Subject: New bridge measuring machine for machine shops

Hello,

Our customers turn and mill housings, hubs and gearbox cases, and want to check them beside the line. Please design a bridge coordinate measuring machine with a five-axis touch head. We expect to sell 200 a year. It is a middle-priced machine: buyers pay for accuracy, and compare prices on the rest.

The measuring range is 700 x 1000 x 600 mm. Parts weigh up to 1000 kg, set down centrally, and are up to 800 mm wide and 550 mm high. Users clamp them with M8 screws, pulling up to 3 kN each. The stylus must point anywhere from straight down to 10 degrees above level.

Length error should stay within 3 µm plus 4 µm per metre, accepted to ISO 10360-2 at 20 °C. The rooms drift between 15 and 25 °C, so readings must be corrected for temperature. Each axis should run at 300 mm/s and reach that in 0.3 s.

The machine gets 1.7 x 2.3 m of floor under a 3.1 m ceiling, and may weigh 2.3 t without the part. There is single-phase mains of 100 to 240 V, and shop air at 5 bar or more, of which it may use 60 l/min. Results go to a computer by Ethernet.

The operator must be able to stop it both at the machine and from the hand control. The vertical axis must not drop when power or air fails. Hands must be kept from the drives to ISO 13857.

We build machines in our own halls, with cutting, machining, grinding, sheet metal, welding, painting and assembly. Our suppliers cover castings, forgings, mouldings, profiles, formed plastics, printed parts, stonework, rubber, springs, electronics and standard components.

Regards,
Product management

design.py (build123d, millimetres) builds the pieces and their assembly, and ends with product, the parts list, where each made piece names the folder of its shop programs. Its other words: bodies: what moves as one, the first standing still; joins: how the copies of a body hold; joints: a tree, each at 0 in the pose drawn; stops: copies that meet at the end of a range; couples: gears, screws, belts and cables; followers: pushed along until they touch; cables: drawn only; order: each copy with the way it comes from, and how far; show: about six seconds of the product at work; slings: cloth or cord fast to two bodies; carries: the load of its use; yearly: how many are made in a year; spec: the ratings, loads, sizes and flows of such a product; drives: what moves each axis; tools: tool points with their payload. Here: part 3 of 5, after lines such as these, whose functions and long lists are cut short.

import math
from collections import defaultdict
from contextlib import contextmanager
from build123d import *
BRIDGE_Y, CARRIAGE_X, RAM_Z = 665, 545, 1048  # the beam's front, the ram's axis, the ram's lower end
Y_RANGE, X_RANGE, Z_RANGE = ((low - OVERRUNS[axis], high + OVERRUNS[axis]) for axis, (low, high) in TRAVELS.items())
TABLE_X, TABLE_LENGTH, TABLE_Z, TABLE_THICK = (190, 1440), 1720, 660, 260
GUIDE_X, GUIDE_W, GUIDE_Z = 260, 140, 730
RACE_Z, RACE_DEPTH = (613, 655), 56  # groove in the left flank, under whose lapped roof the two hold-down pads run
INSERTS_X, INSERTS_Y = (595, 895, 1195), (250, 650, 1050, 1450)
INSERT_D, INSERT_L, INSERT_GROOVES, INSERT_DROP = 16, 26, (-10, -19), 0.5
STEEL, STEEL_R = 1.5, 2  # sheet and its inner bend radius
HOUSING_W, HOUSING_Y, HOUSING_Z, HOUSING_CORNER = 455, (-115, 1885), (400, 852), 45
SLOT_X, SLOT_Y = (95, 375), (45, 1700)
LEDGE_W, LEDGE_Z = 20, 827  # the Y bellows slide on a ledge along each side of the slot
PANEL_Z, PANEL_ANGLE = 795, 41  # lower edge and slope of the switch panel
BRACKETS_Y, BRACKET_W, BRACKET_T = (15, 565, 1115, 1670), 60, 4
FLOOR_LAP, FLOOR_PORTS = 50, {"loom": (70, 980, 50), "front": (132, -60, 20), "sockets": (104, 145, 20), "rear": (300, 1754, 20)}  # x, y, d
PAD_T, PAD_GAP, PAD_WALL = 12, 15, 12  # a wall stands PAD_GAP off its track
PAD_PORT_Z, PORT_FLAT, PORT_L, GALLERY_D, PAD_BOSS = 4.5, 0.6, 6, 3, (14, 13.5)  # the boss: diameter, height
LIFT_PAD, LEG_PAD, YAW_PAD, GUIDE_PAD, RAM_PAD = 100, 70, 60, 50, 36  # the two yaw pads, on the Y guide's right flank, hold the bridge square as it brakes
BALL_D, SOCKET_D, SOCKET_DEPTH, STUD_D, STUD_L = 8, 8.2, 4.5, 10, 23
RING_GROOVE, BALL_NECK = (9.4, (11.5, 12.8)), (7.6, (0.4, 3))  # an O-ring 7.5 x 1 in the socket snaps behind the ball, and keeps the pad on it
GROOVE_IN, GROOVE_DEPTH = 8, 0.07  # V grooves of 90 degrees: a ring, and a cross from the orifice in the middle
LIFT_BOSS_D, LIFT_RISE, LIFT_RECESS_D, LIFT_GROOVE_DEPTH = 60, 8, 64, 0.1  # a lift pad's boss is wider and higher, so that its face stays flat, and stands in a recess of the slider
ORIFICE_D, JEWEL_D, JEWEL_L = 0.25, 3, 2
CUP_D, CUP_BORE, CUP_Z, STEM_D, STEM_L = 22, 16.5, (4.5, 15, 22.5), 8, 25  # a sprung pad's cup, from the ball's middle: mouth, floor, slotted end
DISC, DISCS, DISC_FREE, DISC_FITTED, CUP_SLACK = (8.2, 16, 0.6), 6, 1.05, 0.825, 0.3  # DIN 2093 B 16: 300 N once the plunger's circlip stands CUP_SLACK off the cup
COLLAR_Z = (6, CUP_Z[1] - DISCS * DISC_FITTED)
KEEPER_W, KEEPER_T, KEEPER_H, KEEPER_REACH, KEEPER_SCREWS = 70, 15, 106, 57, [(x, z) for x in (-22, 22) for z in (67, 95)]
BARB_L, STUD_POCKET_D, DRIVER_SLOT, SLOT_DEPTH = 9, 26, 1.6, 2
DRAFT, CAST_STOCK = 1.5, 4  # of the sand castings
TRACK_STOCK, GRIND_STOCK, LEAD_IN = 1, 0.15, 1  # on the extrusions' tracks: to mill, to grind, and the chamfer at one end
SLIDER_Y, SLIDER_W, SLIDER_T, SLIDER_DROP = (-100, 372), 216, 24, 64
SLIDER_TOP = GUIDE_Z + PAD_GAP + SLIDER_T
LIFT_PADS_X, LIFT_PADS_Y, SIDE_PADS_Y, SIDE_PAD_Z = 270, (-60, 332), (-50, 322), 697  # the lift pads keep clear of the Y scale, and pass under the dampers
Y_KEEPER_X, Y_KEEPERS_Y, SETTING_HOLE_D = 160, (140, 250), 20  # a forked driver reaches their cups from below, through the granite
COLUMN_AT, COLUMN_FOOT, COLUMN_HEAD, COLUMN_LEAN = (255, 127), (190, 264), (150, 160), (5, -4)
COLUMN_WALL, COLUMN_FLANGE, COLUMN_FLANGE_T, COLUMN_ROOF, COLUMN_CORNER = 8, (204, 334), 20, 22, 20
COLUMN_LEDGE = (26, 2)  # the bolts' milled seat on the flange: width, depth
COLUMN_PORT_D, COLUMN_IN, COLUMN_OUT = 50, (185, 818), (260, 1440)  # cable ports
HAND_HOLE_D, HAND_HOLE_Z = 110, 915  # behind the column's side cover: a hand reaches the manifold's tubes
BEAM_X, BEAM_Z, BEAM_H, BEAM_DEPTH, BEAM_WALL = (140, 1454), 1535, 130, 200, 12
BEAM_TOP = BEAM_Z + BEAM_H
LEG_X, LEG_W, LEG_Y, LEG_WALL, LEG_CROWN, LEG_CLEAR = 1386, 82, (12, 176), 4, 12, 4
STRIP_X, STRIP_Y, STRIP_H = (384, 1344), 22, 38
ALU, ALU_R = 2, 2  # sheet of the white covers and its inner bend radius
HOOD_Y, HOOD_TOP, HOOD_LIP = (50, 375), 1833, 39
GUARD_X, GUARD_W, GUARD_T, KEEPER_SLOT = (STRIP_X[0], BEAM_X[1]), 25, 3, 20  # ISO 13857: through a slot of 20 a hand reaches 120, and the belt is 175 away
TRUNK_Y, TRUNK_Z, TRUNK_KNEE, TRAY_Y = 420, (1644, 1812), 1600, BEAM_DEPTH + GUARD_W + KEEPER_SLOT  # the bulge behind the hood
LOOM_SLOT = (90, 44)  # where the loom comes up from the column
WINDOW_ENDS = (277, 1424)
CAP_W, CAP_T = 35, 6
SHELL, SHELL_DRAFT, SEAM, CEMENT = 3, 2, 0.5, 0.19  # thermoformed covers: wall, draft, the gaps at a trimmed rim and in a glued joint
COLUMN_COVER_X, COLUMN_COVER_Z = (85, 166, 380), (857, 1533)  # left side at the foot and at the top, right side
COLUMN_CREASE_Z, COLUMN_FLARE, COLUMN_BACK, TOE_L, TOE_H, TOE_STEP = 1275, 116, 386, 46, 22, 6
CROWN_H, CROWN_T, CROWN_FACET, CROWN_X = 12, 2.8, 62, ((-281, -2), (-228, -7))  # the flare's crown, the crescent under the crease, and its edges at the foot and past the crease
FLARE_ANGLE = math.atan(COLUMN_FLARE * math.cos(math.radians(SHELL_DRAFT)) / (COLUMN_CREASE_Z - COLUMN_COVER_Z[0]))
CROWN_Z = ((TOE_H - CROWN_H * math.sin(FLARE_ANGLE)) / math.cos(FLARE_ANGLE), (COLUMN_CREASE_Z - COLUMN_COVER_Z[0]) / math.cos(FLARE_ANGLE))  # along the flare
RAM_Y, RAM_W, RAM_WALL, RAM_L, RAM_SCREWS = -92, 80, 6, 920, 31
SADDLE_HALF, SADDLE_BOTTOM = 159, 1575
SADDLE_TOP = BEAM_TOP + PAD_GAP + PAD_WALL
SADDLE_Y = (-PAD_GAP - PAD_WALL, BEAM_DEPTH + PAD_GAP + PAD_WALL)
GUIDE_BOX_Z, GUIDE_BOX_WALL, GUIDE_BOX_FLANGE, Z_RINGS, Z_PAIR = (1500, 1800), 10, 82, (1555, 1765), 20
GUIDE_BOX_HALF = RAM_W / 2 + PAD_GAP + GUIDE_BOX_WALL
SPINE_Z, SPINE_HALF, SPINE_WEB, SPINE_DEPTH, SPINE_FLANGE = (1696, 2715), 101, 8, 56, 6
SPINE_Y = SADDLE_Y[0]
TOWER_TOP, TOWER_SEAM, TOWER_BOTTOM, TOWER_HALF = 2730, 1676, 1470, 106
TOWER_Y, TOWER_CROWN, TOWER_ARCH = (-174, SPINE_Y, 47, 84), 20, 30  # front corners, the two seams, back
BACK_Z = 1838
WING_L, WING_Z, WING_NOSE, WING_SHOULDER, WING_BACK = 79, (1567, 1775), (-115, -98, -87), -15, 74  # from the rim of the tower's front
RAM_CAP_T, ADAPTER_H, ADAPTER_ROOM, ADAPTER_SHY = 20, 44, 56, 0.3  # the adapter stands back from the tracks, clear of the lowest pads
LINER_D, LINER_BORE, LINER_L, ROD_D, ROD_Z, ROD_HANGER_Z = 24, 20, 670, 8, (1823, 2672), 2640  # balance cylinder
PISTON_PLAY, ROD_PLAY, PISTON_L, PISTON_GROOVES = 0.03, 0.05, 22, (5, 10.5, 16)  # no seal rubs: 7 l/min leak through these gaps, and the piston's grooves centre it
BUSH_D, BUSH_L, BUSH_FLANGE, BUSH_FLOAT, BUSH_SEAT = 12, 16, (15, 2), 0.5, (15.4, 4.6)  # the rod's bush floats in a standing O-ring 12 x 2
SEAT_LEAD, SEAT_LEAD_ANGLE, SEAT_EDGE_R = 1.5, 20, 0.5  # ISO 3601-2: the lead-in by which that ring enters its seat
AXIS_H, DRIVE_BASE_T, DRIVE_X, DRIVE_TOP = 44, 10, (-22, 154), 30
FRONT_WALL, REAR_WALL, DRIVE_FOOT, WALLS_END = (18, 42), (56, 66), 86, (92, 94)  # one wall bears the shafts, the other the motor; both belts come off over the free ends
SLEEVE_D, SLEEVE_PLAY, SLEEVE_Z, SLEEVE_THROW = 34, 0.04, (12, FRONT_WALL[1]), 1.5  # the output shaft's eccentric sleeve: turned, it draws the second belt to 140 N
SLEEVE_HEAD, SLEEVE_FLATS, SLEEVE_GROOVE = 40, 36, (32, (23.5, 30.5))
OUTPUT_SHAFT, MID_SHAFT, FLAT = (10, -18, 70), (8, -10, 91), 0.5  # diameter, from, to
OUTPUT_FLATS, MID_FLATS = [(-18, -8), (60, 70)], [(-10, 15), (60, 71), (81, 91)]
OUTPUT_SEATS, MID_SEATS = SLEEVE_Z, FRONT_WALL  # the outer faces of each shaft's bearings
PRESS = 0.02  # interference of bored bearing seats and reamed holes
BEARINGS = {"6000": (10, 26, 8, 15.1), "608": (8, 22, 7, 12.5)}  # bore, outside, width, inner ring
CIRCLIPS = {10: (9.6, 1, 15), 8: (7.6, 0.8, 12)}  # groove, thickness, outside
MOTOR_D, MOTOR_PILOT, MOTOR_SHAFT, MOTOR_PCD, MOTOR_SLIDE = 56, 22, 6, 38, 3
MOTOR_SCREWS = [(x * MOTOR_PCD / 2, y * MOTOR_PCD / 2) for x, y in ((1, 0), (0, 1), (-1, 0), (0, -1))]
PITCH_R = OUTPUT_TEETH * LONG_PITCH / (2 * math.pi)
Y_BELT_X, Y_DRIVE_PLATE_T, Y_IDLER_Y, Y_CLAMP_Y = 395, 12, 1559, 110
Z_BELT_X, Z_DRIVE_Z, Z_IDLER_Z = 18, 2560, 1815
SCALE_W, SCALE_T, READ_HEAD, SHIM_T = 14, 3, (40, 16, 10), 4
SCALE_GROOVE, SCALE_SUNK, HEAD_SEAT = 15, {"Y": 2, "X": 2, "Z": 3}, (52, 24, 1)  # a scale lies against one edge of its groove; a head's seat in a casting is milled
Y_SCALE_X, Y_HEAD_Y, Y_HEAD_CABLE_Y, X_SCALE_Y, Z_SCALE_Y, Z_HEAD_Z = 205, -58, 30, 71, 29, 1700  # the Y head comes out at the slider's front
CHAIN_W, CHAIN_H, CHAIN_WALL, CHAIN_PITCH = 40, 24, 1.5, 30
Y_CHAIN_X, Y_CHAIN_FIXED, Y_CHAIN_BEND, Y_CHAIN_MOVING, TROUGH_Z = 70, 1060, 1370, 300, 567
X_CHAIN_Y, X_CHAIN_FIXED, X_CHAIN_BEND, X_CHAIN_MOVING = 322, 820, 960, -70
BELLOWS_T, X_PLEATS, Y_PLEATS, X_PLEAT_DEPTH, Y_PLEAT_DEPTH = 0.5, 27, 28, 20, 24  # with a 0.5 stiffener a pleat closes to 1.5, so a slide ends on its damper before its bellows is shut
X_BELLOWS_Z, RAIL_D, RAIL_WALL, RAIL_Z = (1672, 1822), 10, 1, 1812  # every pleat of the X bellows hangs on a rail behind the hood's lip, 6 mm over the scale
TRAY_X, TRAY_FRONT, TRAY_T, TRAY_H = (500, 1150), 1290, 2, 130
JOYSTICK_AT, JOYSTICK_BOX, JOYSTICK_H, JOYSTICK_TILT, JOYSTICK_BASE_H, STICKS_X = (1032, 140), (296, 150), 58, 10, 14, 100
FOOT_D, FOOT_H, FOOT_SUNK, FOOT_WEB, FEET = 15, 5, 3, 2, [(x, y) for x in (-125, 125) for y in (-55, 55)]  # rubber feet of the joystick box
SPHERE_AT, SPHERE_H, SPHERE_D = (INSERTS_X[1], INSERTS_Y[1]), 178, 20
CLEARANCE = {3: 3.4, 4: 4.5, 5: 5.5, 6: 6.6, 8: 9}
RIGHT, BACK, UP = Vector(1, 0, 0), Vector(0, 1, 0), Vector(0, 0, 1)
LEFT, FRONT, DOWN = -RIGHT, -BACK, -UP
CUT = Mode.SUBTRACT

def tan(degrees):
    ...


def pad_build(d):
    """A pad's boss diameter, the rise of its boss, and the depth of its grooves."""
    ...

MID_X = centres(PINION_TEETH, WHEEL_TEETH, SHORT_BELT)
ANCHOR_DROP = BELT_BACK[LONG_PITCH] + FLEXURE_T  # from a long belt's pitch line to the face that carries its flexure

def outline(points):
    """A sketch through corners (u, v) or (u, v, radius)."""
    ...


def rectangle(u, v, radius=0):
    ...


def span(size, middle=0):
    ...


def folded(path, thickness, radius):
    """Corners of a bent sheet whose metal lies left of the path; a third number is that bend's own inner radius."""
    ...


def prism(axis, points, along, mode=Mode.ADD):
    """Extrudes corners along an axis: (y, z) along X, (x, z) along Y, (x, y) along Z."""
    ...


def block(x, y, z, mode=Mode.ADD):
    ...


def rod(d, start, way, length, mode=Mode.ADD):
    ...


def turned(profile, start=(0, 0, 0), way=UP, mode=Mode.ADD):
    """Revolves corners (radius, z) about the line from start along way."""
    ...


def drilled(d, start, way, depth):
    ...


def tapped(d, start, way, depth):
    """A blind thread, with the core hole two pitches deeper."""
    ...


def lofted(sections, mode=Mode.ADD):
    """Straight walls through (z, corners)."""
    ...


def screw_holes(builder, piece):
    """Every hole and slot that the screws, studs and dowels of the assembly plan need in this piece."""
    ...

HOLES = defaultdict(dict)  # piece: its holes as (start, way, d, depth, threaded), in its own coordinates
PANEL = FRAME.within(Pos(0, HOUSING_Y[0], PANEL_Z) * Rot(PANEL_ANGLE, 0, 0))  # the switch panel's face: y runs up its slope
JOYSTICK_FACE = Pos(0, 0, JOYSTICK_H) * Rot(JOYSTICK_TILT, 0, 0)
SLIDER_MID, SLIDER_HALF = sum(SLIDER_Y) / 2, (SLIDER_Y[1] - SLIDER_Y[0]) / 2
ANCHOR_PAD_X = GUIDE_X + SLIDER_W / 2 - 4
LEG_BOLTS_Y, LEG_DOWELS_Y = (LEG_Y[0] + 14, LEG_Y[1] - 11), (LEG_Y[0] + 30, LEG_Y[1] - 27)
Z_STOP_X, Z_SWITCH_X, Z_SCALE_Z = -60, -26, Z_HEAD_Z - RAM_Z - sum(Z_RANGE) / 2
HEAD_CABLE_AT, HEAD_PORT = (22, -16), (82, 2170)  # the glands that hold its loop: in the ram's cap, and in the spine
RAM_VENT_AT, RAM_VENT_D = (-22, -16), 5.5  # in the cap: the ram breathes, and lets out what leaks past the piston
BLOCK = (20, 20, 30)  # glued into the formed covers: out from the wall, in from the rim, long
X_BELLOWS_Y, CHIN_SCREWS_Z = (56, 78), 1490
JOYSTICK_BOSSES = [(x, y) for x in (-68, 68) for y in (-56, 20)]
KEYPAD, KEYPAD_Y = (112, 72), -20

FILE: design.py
def make_chain_trough():
    with BuildPart() as trough:
        prism("Y", folded([(-26, 30), (-26, 0), (38, 0), (38, 30)], TRAY_T, STEEL_R), (0, BRACKETS_Y[3] + BRACKET_W - Y_CHAIN_FIXED + 20))
        screw_holes(trough, "Chain trough")
    return trough.part


def make_housing_floor():
    """Screwed up to the granite's underside, it keeps hands from the Y drive."""
    (front, back), lap, bend = HOUSING_Y, TABLE_X[0] + FLOOR_LAP, STEEL + STEEL_R
    with BuildPart() as floor:
        prism("Z", [(0, front, HOUSING_CORNER), (HOUSING_W, front, bend), (HOUSING_W, FLOOR_LAP, bend), (lap, FLOOR_LAP, 10), (lap, TABLE_LENGTH - FLOOR_LAP, 10),
                    (HOUSING_W, TABLE_LENGTH - FLOOR_LAP, bend), (HOUSING_W, back, bend), (0, back, bend)], (-STEEL, 0))
        screw_holes(floor, "Housing floor")
    return floor.part


def make_housing_side():
    low, top = HOUSING_Z
    with BuildPart() as side:
        prism("Y", folded([(SLOT_X[0] + LEDGE_W, LEDGE_Z), (SLOT_X[0], LEDGE_Z), (SLOT_X[0], top), (0, top), (0, low), (20, low)], STEEL, STEEL_R), SLOT_Y)
        screw_holes(side, "Housing side")
    return side.part


def make_housing_inner_side():
    top = HOUSING_Z[1]
    with BuildPart() as side:
        prism("Y", folded([(HOUSING_W, TABLE_Z + 1), (HOUSING_W, top), (SLOT_X[1], top), (SLOT_X[1], LEDGE_Z), (SLOT_X[1] - LEDGE_W, LEDGE_Z)], STEEL, STEEL_R), SLOT_Y)
        screw_holes(side, "Housing inner side")
    return side.part


PANEL_KNEE = HOUSING_Y[0] + (HOUSING_Z[1] - PANEL_Z) / tan(PANEL_ANGLE)


def under_panel(y):
    return PANEL_Z - STEEL / math.cos(math.radians(PANEL_ANGLE)) + (y - HOUSING_Y[0]) * tan(PANEL_ANGLE)


def make_housing_front():
    front, r, top = HOUSING_Y[0], HOUSING_CORNER, HOUSING_Z[1] - STEEL
    knee, square = front + (top - under_panel(front)) / tan(PANEL_ANGLE), front + STEEL + STEEL_R
    with BuildPart() as cover:
        prism("Z", folded([(0, SLOT_Y[0]), (0, front, r - STEEL), (HOUSING_W, front), (HOUSING_W, SLOT_Y[0])], STEEL, STEEL_R), (HOUSING_Z[0], top))
        for start, across in ((front + r, (-1, r)), (square, (r, HOUSING_W + 1))):  # the sides follow the panel's slope
            prism("X", [(start, under_panel(start)), (knee, top, STEEL_R), (knee + 20, top), (knee + 20, top + 5), (start, top + 5)], across, CUT)
        block((r, HOUSING_W + 1), (front - 1, square), (under_panel(front), top + 5), CUT)
        blades = [Pos(r, front + r) * Rot(0, 0, -turn) * (Plane.YZ * outline(rectangle((-r - 2, 4 - r), (under_panel(front + r - r * math.cos(math.radians(turn))), top + 5)))) for turn in range(0, 91, 10)]
        loft(blades, mode=CUT)  # and so does the round corner
        block((HOUSING_W - 5, HOUSING_W + 1), (-1, SLOT_Y[0] + 1), (HOUSING_Z[0] - 1, TABLE_Z + 1), CUT)  # the granite
        screw_holes(cover, "Housing front")
    return cover.part


def make_switch_panel():
    top, r, bend = HOUSING_Z[1], HOUSING_CORNER, STEEL + STEEL_R
    long = r / math.cos(math.radians(PANEL_ANGLE))
    with BuildPart() as panel:
        prism("X", folded([(SLOT_Y[0], top), (PANEL_KNEE, top), (HOUSING_Y[0], PANEL_Z)], STEEL, STEEL_R), (0, HOUSING_W))
        prism("X", folded([(SLOT_Y[0] + bend, LEDGE_Z + 1), (SLOT_Y[0] + bend, top), (SLOT_Y[0] - 1, top)], STEEL, STEEL_R), (SLOT_X[0] + 3, SLOT_X[1] - 3))  # holds the bellows
        with BuildSketch(Plane(PANEL.datum)):
            with Locations((r / 2 - 1, long / 2 - 1)):
                Rectangle(r + 2, long + 2)
            with Locations((r, long)):
                Ellipse(long, r, rotation=90, mode=CUT)
        extrude(amount=3, both=True, mode=CUT)
        screw_holes(panel, "Switch panel")
    return panel.part


def make_housing_rear():
    with BuildPart() as cover:
        prism("Z", folded([(HOUSING_W, SLOT_Y[1]), (HOUSING_W, HOUSING_Y[1]), (0, HOUSING_Y[1]), (0, SLOT_Y[1])], STEEL, STEEL_R), (HOUSING_Z[0], HOUSING_Z[1] - STEEL))
        block((HOUSING_W - 5, HOUSING_W + 1), (SLOT_Y[1] - 1, TABLE_LENGTH + 1), (HOUSING_Z[0] - 1, TABLE_Z + 1), CUT)  # the granite
        screw_holes(cover, "Housing rear")
    return cover.part


def make_rear_deck():
    top, bend = HOUSING_Z[1], STEEL + STEEL_R
    with BuildPart() as deck:
        prism("Z", [(0, SLOT_Y[1]), (HOUSING_W, SLOT_Y[1]), (HOUSING_W, HOUSING_Y[1], bend), (0, HOUSING_Y[1], bend)], (top - STEEL, top))
        prism("X", folded([(SLOT_Y[1] + 1, top), (SLOT_Y[1] - bend, top), (SLOT_Y[1] - bend, LEDGE_Z + 1)], STEEL, STEEL_R), (SLOT_X[0] + 3, SLOT_X[1] - 3))  # holds the bellows
    return deck.part


# ---------------------------------------------------------------- table


def make_granite():
    """Sawn, drilled and lapped by a stone works."""
    width, guide, edge = TABLE_X[1] - TABLE_X[0], GUIDE_Z - TABLE_Z + TABLE_THICK, 3
    with BuildPart() as granite:
        prism("Y", [(0, 0), (width, 0), (width, TABLE_THICK - edge), (width - edge, TABLE_THICK), (GUIDE_W, TABLE_THICK), (GUIDE_W, guide - edge), (GUIDE_W - edge, guide), (edge, guide), (0, guide - edge)], (0, TABLE_LENGTH))
        block((0, RACE_DEPTH), (0, TABLE_LENGTH), [z - TABLE_Z + TABLE_THICK for z in RACE_Z], CUT)
        block(span(SCALE_GROOVE, Y_SCALE_X - TABLE_X[0]), (0, TABLE_LENGTH), (guide - SCALE_SUNK["Y"], guide), CUT)
        for x in INSERTS_X:
            for y in INSERTS_Y:
                rod(INSERT_D + 0.1, (x - TABLE_X[0], y, TABLE_THICK), DOWN, INSERT_L + INSERT_DROP, CUT)
        screw_holes(granite, "Granite")  # each of these threads is a steel bush that the stone works bonds in
    return granite.part


def make_table_insert():
    r = INSERT_D / 2
    with BuildPart() as insert:
        turned([(4, 0), (r - 0.5, 0), (r, -0.5), (r, 0.5 - INSERT_L), (r - 0.5, -INSERT_L), (4, -INSERT_L)])  # M8 x 1.25, for the user's clamps
        for z in INSERT_GROOVES:
            turned(rectangle((r - 1, r), (z, z + 3)), mode=CUT)  # keys the epoxy
    return insert.part


POST_TOP, POST_STUD, POST_RELIEF = SPHERE_H - 24, -14, -3
POST_STEM = [(4.5, POST_TOP), (7, POST_TOP - 10), (7, 10), (14, 10), (15, 9), (15, 0.5)]


def make_sphere_post():
    with BuildPart() as post:
        turned([(0, POST_TOP), *POST_STEM, (14.5, 0), (3.1, 0), (3.1, POST_RELIEF), (4, POST_RELIEF), (4, POST_STUD + 0.8), (3.2, POST_STUD), (0, POST_STUD)])  # M8 into a table insert
        tapped(4, (0, 0, POST_TOP), DOWN, 10)
    return post.part


def joystick_form(inset):
    (w, d), base = JOYSTICK_BOX, JOYSTICK_BASE_H
    with BuildPart() as form:
        lofted([(z, rectangle(span(w - 2 * inset - dx), span(d - 2 * inset - dy), r - inset)) for z, dx, dy, r in ((base - inset, 0, 0, 30), (base + 16, 0, 0, 30), (80, 52, 32, 24))])
        with Locations(JOYSTICK_FACE * Pos(0, 0, 50 - inset)):
            Box(400, 300, 100, mode=CUT)
    return form.part


def make_joystick_lid():
    with BuildPart() as lid:
        add(joystick_form(0))
        fillet(lid.faces().filter_by(GeomType.PLANE).sort_by(lambda f: f.normal_at().Z)[-1].edges(), 4)
        add(joystick_form(SHELL), mode=CUT)
        for x, y in JOYSTICK_BOSSES:
            rod(11, (x, y, JOYSTICK_BASE_H), UP, JOYSTICK_H - JOYSTICK_BASE_H + y * tan(JOYSTICK_TILT) - 2)
        with Locations(JOYSTICK_FACE * Pos(0, KEYPAD_Y, 0)):
            Box(KEYPAD[0] + 0.6, KEYPAD[1] + 0.6, 2, mode=CUT)
            Box(16, 4, 12, mode=CUT)  # the keypad's tail
        screw_holes(lid, "Joystick lid")
    return lid.part


def make_joystick_base():
    with BuildPart() as base:
        prism("Z", rectangle(span(JOYSTICK_BOX[0] - 3), span(JOYSTICK_BOX[1] - 3), 28.5), (0, JOYSTICK_BASE_H))
        for x, y in JOYSTICK_BOSSES:
            rod(8, (x, y, 0), UP, 5, CUT)
        for x, y in FEET:
            rod(FOOT_D + 1, (x, y, 0), UP, FOOT_SUNK, CUT)
        screw_holes(base, "Joystick base")
    return base.part


# ---------------------------------------------------------------- air bearings


def air_pad(d):
    # The face, like the tracks of beam and ram, is lapped by hand after its coat
    boss, rise, groove = pad_build(d)
    ring, flat, high = d / 2 - GROOVE_IN, d / 2 - PORT_FLAT, PAD_BOSS[1] + rise
    vee = lambda middle: [(middle - groove, 0), (middle + groove, 0), (middle, groove)]
    with BuildPart() as pad:
        turned([(0, 0), (d / 2 - 0.5, 0), (d / 2, 0.5), (d / 2, PAD_T - 0.5), (d / 2 - 0.5, PAD_T), (boss / 2, PAD_T), (boss / 2, high), (0, high)])
        drilled(SOCKET_D, (0, 0, high), DOWN, SOCKET_DEPTH)  # the stud's ball lies in the cone
        turned(rectangle((0, RING_GROOVE[0] / 2), RING_GROOVE[1]), (0, 0, rise), mode=CUT)
        turned(vee(ring), mode=CUT)  # spreads the air round the face
        for axis in "XY":
            prism(axis, vee(0), span(2 * ring), CUT)
        block((flat, d), span(d), (0, PAD_T), CUT)  # seat of the barb's sealing washer
        tapped(5, (flat, 0, PAD_PORT_Z), LEFT, PORT_L)
        drilled(GALLERY_D, (flat, 0, PAD_PORT_Z), LEFT, flat - 1)
        drilled(JEWEL_D - PRESS, (0, 0, 0), UP, 2 * JEWEL_L)  # reamed for the orifice
    return pad.part


def make_air_pad_100():
    return air_pad(LIFT_PAD)


def make_air_pad_70():
    return air_pad(LEG_PAD)


def make_air_pad_60():
    return air_pad(YAW_PAD)


def make_air_pad_50():
    return air_pad(GUIDE_PAD)


def make_air_pad_36():
    return air_pad(RAM_PAD)


STUD_THREAD = (BALL_NECK[1][1] + 1, STUD_L)


def ball_end(shank):
    """A ball with the neck behind it; shank is the outline that follows, as (radius, z)."""
    neck, (start, end) = BALL_NECK
    with BuildPart() as pin:
        Sphere(BALL_D / 2, arc_size2=0, align=(Align.CENTER, Align.CENTER, Align.MAX))
        turned([(0, 0), (BALL_D / 2, 0), (BALL_D / 2, start), (neck / 2, start), (neck / 2, end), (BALL_D / 2, end), *shank, (0, shank[-1][1])])
    return pin.part


def make_ball_stud():
    r = STUD_D / 2
    with BuildPart() as stud:
        add(ball_end([(r, STUD_THREAD[0]), (r, STUD_L - 0.8), (r - 0.8, STUD_L)]))  # M10 x 1
        block(span(12), span(DRIVER_SLOT), (STUD_L - SLOT_DEPTH, STUD_L), CUT)  # for the driver that sets the film
    return stud.part


COLLAR_D, STEM_GROOVE = CUP_BORE - 0.1, (CUP_Z[2] + CUP_SLACK - 0.1, CUP_Z[2] + CUP_SLACK + CIRCLIPS[STEM_D][1])


def make_ball_plunger():
    r, (under, over) = STEM_D / 2, COLLAR_Z
    with BuildPart() as plunger:
        add(ball_end([(BALL_D / 2, under), (COLLAR_D / 2, under), (COLLAR_D / 2, over), (r, over), (r, STEM_L - 0.5), (r - 0.5, STEM_L)]))
        turned(rectangle((CIRCLIPS[STEM_D][0] / 2, STEM_D), STEM_GROOVE), mode=CUT)  # DIN 471
    return plunger.part


def make_spring_cup():
    r, (mouth, floor, end) = CUP_D / 2, CUP_Z
    with BuildPart() as cup:
        turned([(CUP_BORE / 2, mouth), (r - 1, mouth), (r, mouth + 1), (r, end - 1), (r - 1, end), (0, end), (0, floor), (CUP_BORE / 2, floor)])  # M22 x 1.5
        rod(STEM_D + 0.1, (0, 0, floor), UP, end - floor, CUT)
        block(span(CUP_D + 2), span(DRIVER_SLOT), (end - SLOT_DEPTH, end), CUT)  # for a forked driver
    return cup.part


# ---------------------------------------------------------------- bridge


def drafted(x, y, levels, radius=0):
    """A block that is widest at the parting, where a channel's roof meets its legs."""
    lofted([(z, rectangle(*((low + lean, high - lean) for low, high in (x, y)), radius)) for z in levels for lean in [abs(z - PAD_GAP) * tan(DRAFT)]])


Y_HEAD_SEAT = rectangle(span(HEAD_SEAT[1], Y_SCALE_X - GUIDE_X), span(HEAD_SEAT[0], Y_HEAD_Y - SLIDER_MID), 8.5)
X_HEAD_SEAT = rectangle(span(HEAD_SEAT[0]), span(HEAD_SEAT[1], X_SCALE_Y), 8.5)


def scale_groove(travel, middle):
    """A scale's groove along its track, with room for the cutter at both ends."""
    return span(travel[1] - travel[0] + READ_HEAD[0] + 8 + SCALE_GROOVE, middle)


def slider_casting(stock=0):
    """An inverted channel; stock lies on its top."""
    top, inner = PAD_GAP + SLIDER_T + stock, GUIDE_W / 2 + PAD_GAP
    with BuildPart() as casting:
        drafted(span(SLIDER_W), span(2 * SLIDER_HALF), (-SLIDER_DROP, PAD_GAP, top), 6)
        mouth = inner + (SLIDER_DROP + PAD_GAP) * tan(DRAFT)
        prism("Y", [(-mouth, -SLIDER_DROP), (mouth, -SLIDER_DROP), (inner, PAD_GAP, 6), (-inner, PAD_GAP, 6)], span(2 * SLIDER_HALF + 2), CUT)
    return casting.part

def make_slider():
    seat = PAD_GAP + PAD_WALL
    with BuildPart() as slider:
        add(slider_casting())
        for y in LIFT_PADS_Y:
            rod(LIFT_RECESS_D, (LIFT_PADS_X - GUIDE_X, y - SLIDER_MID, PAD_GAP), UP, LIFT_RISE, CUT)
            rod(STUD_POCKET_D, (LIFT_PADS_X - GUIDE_X, y - SLIDER_MID, seat + LIFT_RISE), UP, SLIDER_T, CUT)
        for y in SIDE_PADS_Y:
            for way in (LEFT, RIGHT):
                rod(STUD_POCKET_D, (way.X * (GUIDE_W / 2 + seat), y - SLIDER_MID, SIDE_PAD_Z - GUIDE_Z), way, 20, CUT)
        block((ANCHOR_PAD_X - GUIDE_X, SLIDER_W), span(40, Y_CLAMP_Y - SLIDER_MID), (-SLIDER_DROP, PAD_GAP + SLIDER_T), CUT)  # seat of the belt anchor
        for y in Y_KEEPERS_Y:
            block((-SLIDER_W, Y_KEEPER_X - GUIDE_X), span(KEEPER_W + 6, y - SLIDER_MID), (-SLIDER_DROP, PAD_GAP + SLIDER_T), CUT)  # and of the keepers
        prism("Z", Y_HEAD_SEAT, (PAD_GAP, PAD_GAP + HEAD_SEAT[2]), CUT)
        screw_holes(slider, "Slider")
    return slider.part


COLUMN_H = BEAM_Z - SLIDER_TOP


def column_section(z, inset=0):
    share = (z - COLUMN_FLANGE_T) / (COLUMN_H - COLUMN_FLANGE_T)
    sides = [span(foot + (head - foot) * share - 2 * inset, lean * share) for foot, head, lean in zip(COLUMN_FOOT, COLUMN_HEAD, COLUMN_LEAN)]
    return z, rectangle(*sides, COLUMN_CORNER - inset)


def column_outside(stock=0):
    """A tapered box on a flange; stock lies on both ends."""
    t = COLUMN_FLANGE_T
    with BuildPart() as outside:
        lofted([(z, rectangle(*(span(size - 2 * z * tan(DRAFT)) for size in COLUMN_FLANGE), 16)) for z in (-stock, t)])
        lofted([column_section(t, -5), column_section(t + 6), column_section(COLUMN_H + stock)])
    return outside.part


def column_room(below=0, above=0):
    """The core: open at the foot, and held at the head by a print through the roof."""
    roof = COLUMN_H - COLUMN_ROOF
    with BuildPart() as room:
        lofted([column_section(-below, COLUMN_WALL), column_section(roof - 6, COLUMN_WALL), column_section(roof, COLUMN_WALL + 6)])
        turned([(0, roof), (31, roof), (31 - (COLUMN_ROOF + above) * tan(DRAFT), COLUMN_H + above), (0, COLUMN_H + above)], (*COLUMN_LEAN, 0))
    return room.part


def make_column():
    x, y = COLUMN_AT
    with BuildPart() as column:
        add(column_outside())
        add(column_room(), mode=CUT)
        rod(COLUMN_PORT_D, (-60, COLUMN_IN[0] - y, COLUMN_IN[1] - SLIDER_TOP), LEFT, 60, CUT)
        rod(COLUMN_PORT_D, (COLUMN_OUT[0] - x, 40, COLUMN_OUT[1] - SLIDER_TOP), BACK, 60, CUT)
        rod(HAND_HOLE_D, (60, 0, HAND_HOLE_Z - SLIDER_TOP), RIGHT, 60, CUT)
        for side in (-1, 1):
            block(span(COLUMN_FLANGE[0] + 2), (side * (COLUMN_FLANGE[1] / 2 - COLUMN_LEDGE[0]), side * COLUMN_FLANGE[1]), span(2 * COLUMN_LEDGE[1], COLUMN_FLANGE_T), CUT)
        screw_holes(column, "Column")
    return column.part


def beam_section(stock=0):
    cells = span(BEAM_DEPTH - 2 * BEAM_WALL, BEAM_DEPTH / 2), span(BEAM_WALL, BEAM_DEPTH / 2)
    rooms = [rectangle(y, (BEAM_WALL, BEAM_H - BEAM_WALL), 6) for y in ((cells[0][0], cells[1][0]), (cells[1][1], cells[0][1]))]
    return rectangle((-stock, BEAM_DEPTH + stock), (-stock, BEAM_H + stock), stock), rooms


X_GROOVE = rectangle(scale_groove(X_RANGE, CARRIAGE_X + sum(X_RANGE) / 2 - BEAM_X[0]), span(SCALE_GROOVE, X_SCALE_Y), 6.5)


def make_beam():
    outside, rooms = beam_section()
    with BuildPart() as beam:
        prism("X", outside, (0, BEAM_X[1] - BEAM_X[0]))
        chamfer(beam.faces().sort_by(Axis.X)[0].edges(), LEAD_IN)  # the carriage's pads slide on here
        for room in rooms:
            prism("X", room, (0, BEAM_X[1] - BEAM_X[0]), CUT)
        prism("Z", X_GROOVE, (BEAM_H - SCALE_SUNK["X"], BEAM_H), CUT)
        screw_holes(beam, "Beam")
    return beam.part


def make_leg():
    half, (front, back), length = LEG_W / 2, LEG_Y, BEAM_Z - TABLE_Z - LEG_CLEAR
    skin = outline([(-half, back, 10), (-half, front + LEG_CROWN, 10), (0, front - 9, 60), (half, front + LEG_CROWN, 10), (half, back, 10)])
    with BuildPart() as leg:
        with BuildSketch():
            add(skin)
            offset(amount=-LEG_WALL, mode=CUT)
            for wall, inner in ((front + 1, LEG_DOWELS_Y[0] + 8), (back - 1, LEG_DOWELS_Y[1] - 8)):
                add(outline([(-9, wall), (9, wall), (9, inner, 4), (-9, inner, 4)]))  # ribs that take the beam's bolts and dowels
        extrude(amount=length)
        screw_holes(leg, "Leg")
    return leg.part


def make_leg_foot():
    with BuildPart() as foot:
        block(span(LEG_W - 2 * LEG_WALL - 0.2), span(60), (0, PAD_WALL))
        screw_holes(foot, "Leg foot")
    return foot.part


def make_red_strip():
    with BuildPart() as strip:
        prism("X", [(0, 0), (0, -STRIP_H), (3, -STRIP_H), (3, -3), (25, -3), (25, 0)], (0, STRIP_X[1] - STRIP_X[0]))
        screw_holes(strip, "Red strip")
    return strip.part


def make_slot_guard():
    """Narrows the slot behind the beam, in which the carriage's keeper runs."""
    w, t = GUARD_W, GUARD_T
    with BuildPart() as guard:
        prism("X", [(0, 0), (w, 0), (w, t), (t, t), (t, w), (0, w)], (0, GUARD_X[1] - GUARD_X[0]))
        screw_holes(guard, "Slot guard")
    return guard.part


def flat_bracket(piece, x, y):
    with BuildPart() as bracket:
        prism("Z", rectangle(x, y, 3), (0, BRACKET_T))
        screw_holes(bracket, piece)
    return bracket.part


def make_y_chain_bracket():
    return flat_bracket("Y chain bracket", (0, 165), (0, 30))


def make_x_chain_bracket():
    return flat_bracket("X chain bracket", (0, 30), (-154, CHAIN_W / 2))


def make_y_bellows_plate():
    bend = ALU + ALU_R
    with BuildPart() as plate:
        prism("Y", rectangle(span(SLOT_X[1] - SLOT_X[0] - 2 * LEDGE_W - 6), (bend, LEDGE_Z + Y_PLEAT_DEPTH - SLIDER_TOP), 2), (0, ALU))
        prism("X", folded([(0, bend + 1), (0, 0), (24, 0)], ALU, ALU_R), span(124))
        screw_holes(plate, "Y bellows plate")
    return plate.part


def make_x_bellows_plate():
    with BuildPart() as plate:
        prism("Y", folded([(-22, 0), (0, 0), (0, HOOD_TOP - HOOD_LIP - 3 - SADDLE_TOP)], ALU, ALU_R), span(28))
        screw_holes(plate, "X bellows plate")
    return plate.part


def make_bellows_rail():
    with BuildPart() as rail:
        turned(rectangle((RAIL_D / 2 - RAIL_WALL, RAIL_D / 2), span(BEAM_X[1] - BEAM_X[0] - 1)))
    return rail.part


def make_hood():
    front, back = HOOD_Y
    with BuildPart() as hood:
        prism("X", folded([(back, TRUNK_Z[1] + 1), (back, HOOD_TOP), (front, HOOD_TOP), (front, HOOD_TOP - HOOD_LIP)], ALU, ALU_R), (BEAM_X[0] - ALU, BEAM_X[1] + ALU))
        screw_holes(hood, "Hood")
    return hood.part


def make_beam_back():
    """The bulge behind the hood, whose floor is the X chain's tray."""
    back = HOOD_Y[1]
    with BuildPart() as cover:
        path = [(TRAY_Y, BEAM_Z), (back, BEAM_Z), (back, TRUNK_KNEE), (TRUNK_Y, TRUNK_Z[0]), (TRUNK_Y, TRUNK_Z[1]), (back - 2, TRUNK_Z[1])]
        prism("X", folded(path, ALU, ALU_R), (BEAM_X[0] - ALU, BEAM_X[1] + ALU))
        prism("Z", rectangle(span(LOOM_SLOT[0], COLUMN_OUT[0] + 20), span(LOOM_SLOT[1], X_CHAIN_Y), 10), (BEAM_Z, BEAM_Z + ALU), CUT)
        prism("Z", rectangle((BEAM_X[0] + 20, COLUMN_OUT[0] + 10), span(56, TRAY_Y), 8), (BEAM_Z, BEAM_Z + ALU), CUT)  # the beam's own cables pass here
        screw_holes(cover, "Beam back")
    return cover.part


def end_plate(piece, inward, reach):
    """Closes an end of the hood; its front flange reaches to the window, and the return on that holds the bellows."""
    bend, face = ALU + ALU_R, -ALU * inward
    front, back, top, trunk = HOOD_Y[0] + ALU, HOOD_Y[1] - ALU - 1, HOOD_TOP - ALU, TRUNK_Y - ALU
    with BuildPart() as plate:
        prism("X", [(front + bend, BEAM_Z - 8), (TRAY_Y - 8, BEAM_Z - 8), (TRAY_Y - 8, BEAM_Z + 3), (back, BEAM_Z + 3, 3), (back, TRUNK_KNEE + 2), (trunk - bend, TRUNK_Z[0] - 1),
                    (trunk - bend, TRUNK_Z[1] - 3), (back, TRUNK_Z[1] - 3), (back, top - bend), (front + bend, top - bend)], sorted((face, 0)))
        window = [(face, front + bend + 1), (face, front), (reach * inward, front), (reach * inward, X_BELLOWS_Y[1] + 2)]
        prism("Z", folded(window[::inward], ALU, ALU_R), (BEAM_TOP + 3, top - bend - 1))
        prism("Y", folded([(24 * inward, top), (face, top), (face, top - bend - 1)][::inward], ALU, ALU_R), (X_BELLOWS_Y[1] + 8, back - 6))
        prism("Z", folded([(24 * inward, trunk), (face, trunk), (face, trunk - bend - 1)][::inward], ALU, ALU_R), (TRUNK_Z[0] + 6, TRUNK_Z[1] - 9))
        screw_holes(plate, piece)
    return plate.part


def make_left_end_plate():
    return end_plate("Left end plate", 1, WINDOW_ENDS[0] - BEAM_X[0])


def make_right_end_plate():
    return end_plate("Right end plate", -1, BEAM_X[1] - WINDOW_ENDS[1])


def make_beam_cap():
    back = HOOD_Y[0] + 5
    with BuildPart() as cap:
        prism("Z", [(-CAP_T, -CAP_T, 3), (CAP_W - CAP_T, -CAP_T), (CAP_W - CAP_T, 0), (0, 0), (0, back), (-CAP_T, back)], span(BEAM_H + 4))
        screw_holes(cap, "Beam cap")
    return cap.part


def column_cover_front(over=0):
    """The column cover's front at its open side, as (z, y): the flare, the crease, the top."""
    low, top = COLUMN_COVER_Z
    return [(low - over, -COLUMN_FLARE * (1 + over / (COLUMN_CREASE_Z - low))), (COLUMN_CREASE_Z, 0), (top + over, 0)]


def column_cover_form(inset, over=0):
    """The cover's outside, or the room inside it; over carries it on past its three open edges."""
    (foot, head, right), (low, top), sections = COLUMN_COVER_X, COLUMN_COVER_Z, []
    for z, front in column_cover_front(over):
        left, wall = foot + (head - foot) * (z - low) / (top - low) + inset, inset / math.cos(math.radians(SHELL_DRAFT))
        lean, past = (right - left) * tan(SHELL_DRAFT), over * tan(SHELL_DRAFT)
        sections.append((z, [(left, front + wall + lean, 12 - inset), (right + over, front + wall - past), (right + over, COLUMN_BACK - wall + past), (left, COLUMN_BACK - wall - lean, 12 - inset)]))
    with BuildPart() as form:
        lofted(sections)
    return form.part


def make_column_cover():
    with BuildPart() as cover:
        add(column_cover_form(0))
        add(column_cover_form(SHELL, 5), mode=CUT)
        split(bisect_by=Plane.YZ.offset(COLUMN_COVER_X[2] - SEAM), keep=Keep.BOTTOM)
    return cover.part


def column_crown_form(inset, over=0):
    """The crown's outside, or the room inside it; z runs up the flare, and over carries it on past its open edges."""
    (low, top), slope = CROWN_Z, CROWN_FACET / CROWN_H
    crease = top - inset * math.hypot(1, slope)
    with BuildPart() as form:
        for z, (left, right) in zip((0, top + CROWN_FACET), CROWN_X):
            radius = (right - left) ** 2 / (8 * CROWN_H) + CROWN_H / 2
            with BuildSketch(Plane.XY.offset(z)), Locations(((left + right) / 2, radius - CROWN_H)):
                Circle(radius - inset)
        loft(ruled=True)
        prism("X", [(over, low - 1.5 * over), (over, crease + over * slope), (-2 * CROWN_H, crease - 2 * CROWN_FACET), (-2 * CROWN_H, low - over)], span(1000), Mode.INTERSECT)
    return form.part


def make_column_crown():
    with BuildPart() as crown:  # the cover can't leave its tool with the crown on it, so this is formed apart and cemented on
        add(column_crown_form(0))
        add(column_crown_form(CROWN_T, 5), mode=CUT)
    return crown.part


def make_column_toe():
    """The stepped strip along the flare's foot, which reaches out over the bellows; the crown ends on it."""
    y, z = ((CROWN_Z[0] - CEMENT) * part(FLARE_ANGLE) for part in (math.sin, math.cos))
    with BuildPart() as toe:
        prism("X", [(0, 0), (y, z), (y - (TOE_H - z) / math.tan(FLARE_ANGLE), TOE_H), (4 - TOE_L, TOE_H), (-TOE_L, TOE_H - 4), (-TOE_L, TOE_STEP), (TOE_STEP - TOE_L, TOE_STEP), (TOE_STEP - TOE_L, 0)],
              (CROWN_X[0][0], -1))
    return toe.part


def make_column_side():
    low, top = COLUMN_COVER_Z
    with BuildPart() as side:
        prism("X", [(y, z) for z, y in column_cover_front()] + [(COLUMN_BACK, top), (COLUMN_BACK, low)], (COLUMN_COVER_X[2], COLUMN_COVER_X[2] + ALU))
        screw_holes(side, "Column side")
    return side.part


def make_cover_block():
    wide, deep, long = BLOCK
    with BuildPart() as lug:
        prism("Y", [(0, 0), (deep * tan(SHELL_DRAFT), -deep), (wide, -deep), (wide, 0)], span(long))
        screw_holes(lug, "Cover block")
    return lug.part


# ---------------------------------------------------------------- carriage and ram


def saddle_casting(stock):
    """A channel over the beam; stock lies on its front, top and back."""
    low, top = SADDLE_BOTTOM - BEAM_TOP, PAD_GAP + PAD_WALL + stock
    inner, mouth = PAD_GAP - 1, PAD_GAP - 1 + (PAD_GAP - low) * tan(DRAFT)
    with BuildPart() as casting:
        drafted(span(2 * SADDLE_HALF), (SADDLE_Y[0] - stock - 1.5, SADDLE_Y[1] + stock + 1.5), (low, PAD_GAP, top))
        prism("X", [(-mouth, low), (BEAM_DEPTH + mouth, low), (BEAM_DEPTH + inner, PAD_GAP, 5), (-inner, PAD_GAP, 5)], span(2 * SADDLE_HALF + 2), CUT)
    return casting.part


def make_saddle():
    with BuildPart() as saddle:
        add(saddle_casting(CAST_STOCK))
        block(span(2 * SADDLE_HALF), SADDLE_Y, (SADDLE_BOTTOM - BEAM_TOP, SADDLE_TOP - BEAM_TOP), Mode.INTERSECT)
        prism("Z", X_HEAD_SEAT, (PAD_GAP, PAD_GAP + HEAD_SEAT[2]), CUT)
        screw_holes(saddle, "Saddle")
    return saddle.part


def make_keeper():
    """Reaches under a track with the pad that holds the slide down."""
    tip = -KEEPER_REACH - 21
    with BuildPart() as hook:
        prism("X", [(tip, -PAD_WALL), (KEEPER_T, -PAD_WALL, 2), (KEEPER_T, KEEPER_H), (0, KEEPER_H), (0, 0, 5), (tip, 0)], span(KEEPER_W))
        screw_holes(hook, "Keeper")
    return hook.part


def make_ram_guide():
    half, flange, back = GUIDE_BOX_HALF, GUIDE_BOX_FLANGE, GUIDE_BOX_HALF - GUIDE_BOX_WALL
    along = (0, GUIDE_BOX_Z[1] - GUIDE_BOX_Z[0])
    with BuildPart() as guide:
        prism("Z", [(-half, -half, 8), (half, -half, 8), (half, back, 2), (flange, back, 1), (flange, half, 1), (-flange, half, 1), (-flange, back, 1), (-half, back, 2)], along)
        prism("Z", rectangle(span(2 * back), span(2 * back), 3), along, CUT)
        screw_holes(guide, "Ram guide")
    return guide.part


SPINE_SLOT_W, SPINE_SLOT = 42, [RAM_Z + RAM_L - SPINE_Z[0] + end + more for end, more in zip(Z_RANGE, (-6, RAM_CAP_T + 6))]
SPINE_PORTS = {"stud": (0, Z_RINGS[1], 24), "limit 0": (Z_SWITCH_X, 1900, 8), "limit 1": (Z_SWITCH_X, 2430, 8), "head": (*HEAD_PORT, 12), "sensors": (-84, 1812, 16), "bearing air": (-88, 1750, 8), "balance air": (60, 2702, 8)}  # x, z, d


def make_spine():
    half, inner = SPINE_HALF, SPINE_HALF - SPINE_FLANGE
    with BuildPart() as spine:
        prism("Z", [(-half, 0, 1), (half, 0, 1), (half, SPINE_DEPTH, 1), (inner, SPINE_DEPTH, 1), (inner, SPINE_WEB, 3), (-inner, SPINE_WEB, 3), (-inner, SPINE_DEPTH, 1), (-half, SPINE_DEPTH, 1)], (0, SPINE_Z[1] - SPINE_Z[0]))
        prism("Y", rectangle(span(SPINE_SLOT_W, Z_BELT_X), SPINE_SLOT, 7), (0, SPINE_WEB), CUT)  # the ram cap's arm runs here
        for x, z, d in SPINE_PORTS.values():
            rod(d, (x, 0, z - SPINE_Z[0]), BACK, SPINE_WEB, CUT)
        screw_holes(spine, "Spine")
    return spine.part


def ram_section(stock=0):
    wall, rib = RAM_W / 2 - RAM_WALL, RAM_SCREWS - 6
    corner = [(wall, rib, 1.5), (rib, rib, 3), (rib, wall, 1.5)]  # a rib in each corner takes the end screws
    room = [(u * c - v * s, u * s + v * c, r) for c, s in ((1, 0), (0, 1), (-1, 0), (0, -1)) for u, v, r in corner]
    half, cut = RAM_W / 2 + stock, RAM_W / 2 - 2 - abs(stock)
    return [(u * c - v * s, u * s + v * c) for c, s in ((1, 0), (0, 1), (-1, 0), (0, -1)) for u, v in ((half, cut), (cut, half))], room


Z_GROOVE = rectangle(span(SCALE_GROOVE, Z_SCALE_Y), scale_groove(Z_RANGE, Z_SCALE_Z), 6.5)


def make_ram():
    outside, room = ram_section()
    half = RAM_W / 2
    with BuildPart() as ram:
        prism("Z", outside, (0, RAM_L))
        for axis in "XY":  # leads the ram in between its pads
            prism(axis, [(LEAD_IN - half, 0), (half - LEAD_IN, 0), (half, LEAD_IN), (half, RAM_L), (-half, RAM_L), (-half, LEAD_IN)], span(RAM_W), Mode.INTERSECT)
        prism("Z", room, (0, RAM_L), CUT)
        prism("X", Z_GROOVE, (half - SCALE_SUNK["Z"], half), CUT)
        screw_holes(ram, "Ram")
    return ram.part


def bush_seat():
    """The seat of the rod's bush and its O-ring, as (radius, z) from the cap's top."""
    r, depth = BUSH_SEAT[0] / 2, BUSH_SEAT[1]
    mouth = r + SEAT_LEAD * tan(SEAT_LEAD_ANGLE)
    return [(0, -depth), (r, -depth), (r, -SEAT_LEAD, SEAT_EDGE_R), (mouth, 0, SEAT_EDGE_R), (mouth + 1, 0), (mouth + 1, 1), (0, 1)]


def make_ram_cap():
    """Closes ram and balance cylinder; the lug meets the buffers, the arm carries the belt's flexure."""
    half, arm = RAM_W / 2, span(36, Z_BELT_X)
    reach = SPINE_Y + SPINE_WEB + AXIS_H - PITCH_R - ANCHOR_DROP - RAM_Y
    with BuildPart() as cap:
        prism("Z", [(-half, -half, 3), (half, -half, 3), (half, half + 10, 2), (arm[1], half + 18, 7), (arm[1], reach, 1), (arm[0], reach, 1), (arm[0], half + 10, 7), (Z_STOP_X - 12, half + 10, 3), (Z_STOP_X - 12, 28, 3), (-half, 28, 7)], (0, RAM_CAP_T))
        rod(LINER_D + 0.1, (0, 0, 0), UP, 10, CUT)
        rod(BUSH_D + BUSH_FLOAT, (0, 0, 0), UP, RAM_CAP_T, CUT)
        turned(bush_seat(), (0, 0, RAM_CAP_T), UP, CUT)
        rod(12, (*HEAD_CABLE_AT, 0), UP, RAM_CAP_T, CUT)  # M12 x 1.5 for the gland
        rod(RAM_VENT_D, (*RAM_VENT_AT, 0), UP, RAM_CAP_T, CUT)
        screw_holes(cap, "Ram cap")
    return cap.part


def make_cylinder_liner():
    """Cylinder tube as the honing works sells it; the piston comes in at the lower end."""
    r = LINER_BORE / 2
    with BuildPart() as liner:
        turned([(r + 0.6, 0), (LINER_D / 2, 0), (LINER_D / 2, LINER_L), (r, LINER_L), (r, 1)])
    return liner.part


ROD_THREADS, ROD_BORE, ROD_PORT = (17, 55), 4, 22


def make_balance_rod():
    """Hangs from the tower's top; air comes down its bore and leaves above the piston, where it lifts the ram's cap."""
    length = ROD_Z[1] - ROD_Z[0]
    with BuildPart() as tube:
        turned(rectangle((ROD_BORE / 2, ROD_D / 2), (0, length)))  # M8 at both ends
        turned(rectangle(((ROD_D - ROD_PLAY) / 2, ROD_D), (ROD_THREADS[0], length - ROD_THREADS[1])), mode=CUT)  # ground
        rod(5, (0, 0, length), DOWN, 7, CUT)  # M5 for the barb
        rod(2, (-ROD_D, 0, ROD_PORT), RIGHT, 2 * ROD_D, CUT)
    return tube.part


def make_piston():
    r, high = (LINER_BORE - PISTON_PLAY) / 2, PISTON_L
    with BuildPart() as piston:
        turned([(0, 0), (r - 0.5, 0), (r, 0.5), (r, high - 1.5), (r - 0.6, high), (0, high)])
        for z in PISTON_GROOVES:
            turned(rectangle((r - 0.5, r), span(1, z)), mode=CUT)
        tapped(8, (0, 0, high), DOWN, 12)
    return piston.part


def make_rod_bush():
    r, (flange, thick) = BUSH_D / 2, BUSH_FLANGE
    with BuildPart() as bush:
        turned([(ROD_D / 2, 0), (flange / 2, 0), (flange / 2, -thick), (r, -thick), (r, 1 - BUSH_L), (r - 0.6, -BUSH_L), (ROD_D / 2 + 0.3, -BUSH_L), (ROD_D / 2, 0.3 - BUSH_L)])
    return bush.part


def make_seal_plate():
    with BuildPart() as plate:
        prism("Z", rectangle(span(18), span(34), 6), (0, 2))
        rod(ROD_D + 0.5, (0, 0, 0), UP, 2, CUT)
        screw_holes(plate, "Seal plate")
    return plate.part


def make_rod_hanger():
    reach = RAM_Y - SPINE_Y
    with BuildPart() as hanger:
        prism("X", [(0, 0), (0, 60), (-10, 60), (-10, 10, 5), (reach - 16, 10), (reach - 16, 0)], span(56))
        rod(9, (0, reach, 0), UP, 10, CUT)
        screw_holes(hanger, "Rod hanger")
    return hanger.part


def make_head_adapter():
    with BuildPart() as adapter:
        prism("Z", ram_section(-ADAPTER_SHY)[0], (-ADAPTER_H, 0))
        rod(ADAPTER_ROOM, (0, 0, 0), DOWN, ADAPTER_H - 10, CUT)
        rod(16, (0, 0, 0), DOWN, ADAPTER_H, CUT)  # the head's plug
        for x in span(2 * RAM_SCREWS):
            for y in span(2 * RAM_SCREWS):
                rod(9.5, (x, y, -ADAPTER_H), UP, 6, CUT)
        screw_holes(adapter, "Head adapter")
    return adapter.part


def tower_plan(inset):
    """The crowned outline of the tower's front, carried on past its rim."""
    front, rim = TOWER_Y[:2]
    nose, past = TOWER_HALF - (rim - front) * tan(SHELL_DRAFT), TOWER_HALF + 60 * tan(SHELL_DRAFT)
    plan = outline([(-past, rim + 60), (-nose, front, 10), (0, front - 2 * TOWER_CROWN + 2, 230), (nose, front, 10), (past, rim + 60)])
    return Face(plan.outer_wire().offset_2d(-inset, Kind.INTERSECTION)) if inset else plan


def tower_form(inset, below=0):
    top, rim = TOWER_TOP - TOWER_SEAM - inset, TOWER_Y[1]
    with BuildPart() as form:
        extrude(Pos(0, 0, -below) * tower_plan(inset), amount=top + below + 10, dir=UP)
        split(bisect_by=Plane((0, rim, top), z_dir=(0, -tan(SHELL_DRAFT), 1)), keep=Keep.BOTTOM)
        fillet([e for e in form.faces().sort_by(Axis.Z)[-1].edges() if e.center().Y < rim], 7 - inset)
    return form.part


def make_tower_front():
    with BuildPart() as cover:
        add(tower_form(0))
        add(tower_form(SHELL, 5), mode=CUT)
        split(bisect_by=Plane((0, TOWER_Y[1] - SEAM, 0), z_dir=BACK), keep=Keep.BOTTOM)
    return cover.part


def make_tower_side():
    with BuildPart() as side:
        prism("Y", folded([(SPINE_HALF + ALU - 0.2, 0), (0, 0), (0, SPINE_Z[0] + 4 - TOWER_TOP)], ALU, ALU_R), span(TOWER_Y[2] - TOWER_Y[1]))
        screw_holes(side, "Tower side")
    return side.part


def tower_back_form(inset, over=0):
    half, high, deep = SPINE_HALF + ALU - inset, TOWER_TOP - BACK_Z, TOWER_Y[3] - TOWER_Y[2] - inset
    with BuildPart() as form:
        loft([Pos(0, y) * (Plane.XZ * outline(rectangle(span(2 * (half - lean)), (inset + lean, high - inset - lean), 14 - inset))) for y in (-over, deep) for lean in [y * tan(SHELL_DRAFT + 1)]], ruled=True)
        fillet(form.faces().sort_by(Axis.Y)[-1].edges(), 10 - inset)
    return form.part


def make_tower_back():
    with BuildPart() as cover:
        add(tower_back_form(0))
        add(tower_back_form(SHELL, 5), mode=CUT)
        split(bisect_by=Plane((0, SEAM, 0), z_dir=BACK), keep=Keep.TOP)
        for start, way, *_ in HOLES["Tower back"].values():
            rod(10, start, -way, 2, CUT)
        screw_holes(cover, "Tower back")
    return cover.part


def wing_form(inset, over=0):
    """The right-hand blister over the carriage's front pads: a barrel that swells toward the tower; over carries it past its rim and its back."""
    sections = []
    for x, nose in zip((0, WING_L / 2, WING_L), WING_NOSE):
        x, nose = (x - over, nose - 0.5 * over) if x == 0 else (x, nose)
        lean = inset + x * tan(SHELL_DRAFT + 1)
        low, top, back = WING_Z[0] + lean, WING_Z[1] - lean, WING_BACK + over * (2 - x / WING_L)
        with BuildSketch(Plane.YZ.offset(x)) as section:
            with BuildLine():
                ThreePointArc((WING_SHOULDER, top), (nose + 1.05 * inset, sum(WING_Z) / 2), (WING_SHOULDER, low))
                Polyline((WING_SHOULDER, low), (back, low), (back, top), (WING_SHOULDER, top))
            make_face()
        sections.append(section.sketch)
    with BuildPart() as form:
        loft(sections)
        if inset:
            split(bisect_by=Plane.YZ.offset(WING_L - inset), keep=Keep.BOTTOM)
        fillet(form.faces().sort_by(Axis.X)[-1].edges(), 5 - inset)
    return form.part


def make_right_wing():
    with BuildPart() as wing:
        add(wing_form(0, 5))
        add(wing_form(SHELL, 10), mode=CUT)
        block((0, WING_L), (WING_NOSE[0] - 5, WING_BACK), span(300, sum(WING_Z) / 2), Mode.INTERSECT)
        prism("X", WING_NOTCH, (0, WING_L), CUT)
    return wing.part


def make_left_wing():
    with BuildPart() as wing:
        add(make_right_wing().mirror(Plane.YZ))
    return wing.part


WING_NOTCH = rectangle((-TOWER_Y[1] - 4, WING_BACK + 20), (WING_Z[0] - 20, BEAM_TOP + 6), 9)  # the beam passes here
CHIN_NOTCH = rectangle(span(RAM_W + 14), (RAM_Y - RAM_W / 2 - 5, 0), 7)  # and the ram here


def chin_form(inset, over=0):
    """The tower's lower end; a bevel across its crown leaves the arch."""
    with BuildPart() as form:
        extrude(Pos(0, 0, -10) * tower_plan(inset), amount=TOWER_SEAM - TOWER_BOTTOM + 9 + over, dir=UP)
        split(bisect_by=Plane((0, TOWER_Y[1], inset - 3), z_dir=(0, tan(SHELL_DRAFT), 1)), keep=Keep.TOP)
        split(bisect_by=Plane((0, TOWER_Y[0] - 1 + 1.2 * inset, 2), z_dir=(0, -TOWER_ARCH, -TOWER_CROWN)), keep=Keep.BOTTOM)
        fillet([e for e in form.edges() if e.bounding_box().max.Z < 2 * TOWER_ARCH and e.center().Y < TOWER_Y[1]], 5 - inset)
    return form.part


def make_tower_chin():
    with BuildPart() as cover:
        add(chin_form(0))
        add(chin_form(SHELL, 5), mode=CUT)
        split(bisect_by=Plane((0, TOWER_Y[1] - SEAM, 0), z_dir=BACK), keep=Keep.BOTTOM)
        prism("Z", CHIN_NOTCH, (-10, 10), CUT)
    return cover.part


def make_chin_plate():
    """Closes the chin's back, and carries it."""
    with BuildPart() as plate:
        prism("Y", rectangle(span(2 * TOWER_HALF - 2), (0, SADDLE_BOTTOM - 4 - TOWER_BOTTOM), 3), (0, ALU))
        rod(24, (0, 0, Z_RINGS[0] - TOWER_BOTTOM), BACK, ALU, CUT)  # the lower rear stud
        screw_holes(plate, "Chin plate")
    return plate.part


# ---------------------------------------------------------------- drives


def drive_section():
    floor = DRIVE_BASE_T - AXIS_H
    return [(-AXIS_H, FRONT_WALL[0]), (DRIVE_TOP, FRONT_WALL[0]), (DRIVE_TOP, FRONT_WALL[1]), (floor, FRONT_WALL[1], 1), (floor, REAR_WALL[0], 1), (DRIVE_TOP, REAR_WALL[0]),
            (DRIVE_TOP, REAR_WALL[1]), (floor, REAR_WALL[1], 1), (floor, DRIVE_FOOT), (-AXIS_H, DRIVE_FOOT)]


MOTOR_MID, WALL_Y = 122, (DRIVE_BASE_T - AXIS_H, DRIVE_TOP + 12)
MOTOR_ROOM, BELT_ROOM = rectangle((WALLS_END[0], DRIVE_X[1] + 12), WALL_Y, 5.5), rectangle((DRIVE_X[0] - 12, WALLS_END[1]), WALL_Y, 5.5)


def bearing_seats(size, x, y, faces):
    """Two seats with a shoulder between them, N7."""
    _, seat, wide, _ = BEARINGS[size]
    rod(seat - 4, (x, y, faces[0]), UP, faces[1] - faces[0], CUT)
    for z, way in zip(faces, (UP, DOWN)):
        turned([(0, 0), (seat / 2 + 0.4, 0), ((seat - PRESS) / 2, 0.4), ((seat - PRESS) / 2, wide), (0, wide)], (x, y, z), way, CUT)


def make_drive_housing():
    with BuildPart() as housing:
        prism("X", drive_section(), DRIVE_X)
        prism("Z", MOTOR_ROOM, (FRONT_WALL[0], FRONT_WALL[1] + 2), CUT)
        prism("Z", BELT_ROOM, (REAR_WALL[0] - 2, REAR_WALL[1] + 2), CUT)
        turned([(0, FRONT_WALL[0]), (SLEEVE_D / 2 + 0.4, FRONT_WALL[0]), (SLEEVE_D / 2, FRONT_WALL[0] + 0.4), (SLEEVE_D / 2, FRONT_WALL[1]), (0, FRONT_WALL[1])], (0, -SLEEVE_THROW, 0), UP, CUT)
        bearing_seats("608", MID_X, 0, MID_SEATS)
        with BuildSketch(Plane.XY.offset(REAR_WALL[0])):  # the motor slides to tighten its belt
            with Locations((MOTOR_MID, 0)):
                SlotCenterToCenter(MOTOR_SLIDE, MOTOR_PILOT + 0.2)
                with Locations(*MOTOR_SCREWS):
                    SlotCenterToCenter(MOTOR_SLIDE, CLEARANCE[4])
        extrude(amount=REAR_WALL[1] - REAR_WALL[0], mode=CUT)
        screw_holes(housing, "Drive housing")
    return housing.part


def make_eccentric_sleeve():
    """Its outside is turned about the origin; the bearings lie SLEEVE_THROW beside it."""
    r, (front, rear), neck = (SLEEVE_D - SLEEVE_PLAY) / 2, SLEEVE_Z, FRONT_WALL[0]
    with BuildPart() as sleeve:
        turned([(0, front), (SLEEVE_HEAD / 2, front), (SLEEVE_HEAD / 2, neck), (r, neck), (r, rear - 0.5), (r - 0.5, rear), (0, rear)])
        turned(rectangle((SLEEVE_GROOVE[0] / 2, r), SLEEVE_GROOVE[1]), mode=CUT)  # the set screw bears here
        block(span(SLEEVE_FLATS), span(SLEEVE_HEAD), SLEEVE_Z, Mode.INTERSECT)  # for a spanner
        bearing_seats("6000", 0, SLEEVE_THROW, SLEEVE_Z)
    return sleeve.part


def drive_shaft(d, start, end, flats, seats):
    groove, thick, _ = CIRCLIPS[d]
    with BuildPart() as shaft:
        turned([(0, start), (d / 2 - 0.5, start), (d / 2, start + 0.5), (d / 2, end - 0.5), (d / 2 - 0.5, end), (0, end)])
        for z in (seats[0] - thick - 0.1, seats[1]):
            turned(rectangle((groove / 2, d), (z, z + thick + 0.1)), mode=CUT)  # DIN 471
        for z in flats:
            block(span(d), (d / 2 - FLAT, d), z, CUT)
    return shaft.part


def make_output_shaft():
    return drive_shaft(*OUTPUT_SHAFT, OUTPUT_FLATS, OUTPUT_SEATS)


def make_countershaft():
    return drive_shaft(*MID_SHAFT, MID_FLATS, MID_SEATS)


def plain_plate(piece, x, y, z):
    with BuildPart() as plate:
        block(x, y, z)
        screw_holes(plate, piece)
    return plate.part


def make_y_drive_plate():
    return plain_plate("Y drive plate", (-132, -12), (-DRIVE_X[1] - 2, 2 - DRIVE_X[0]), (0, Y_DRIVE_PLATE_T))
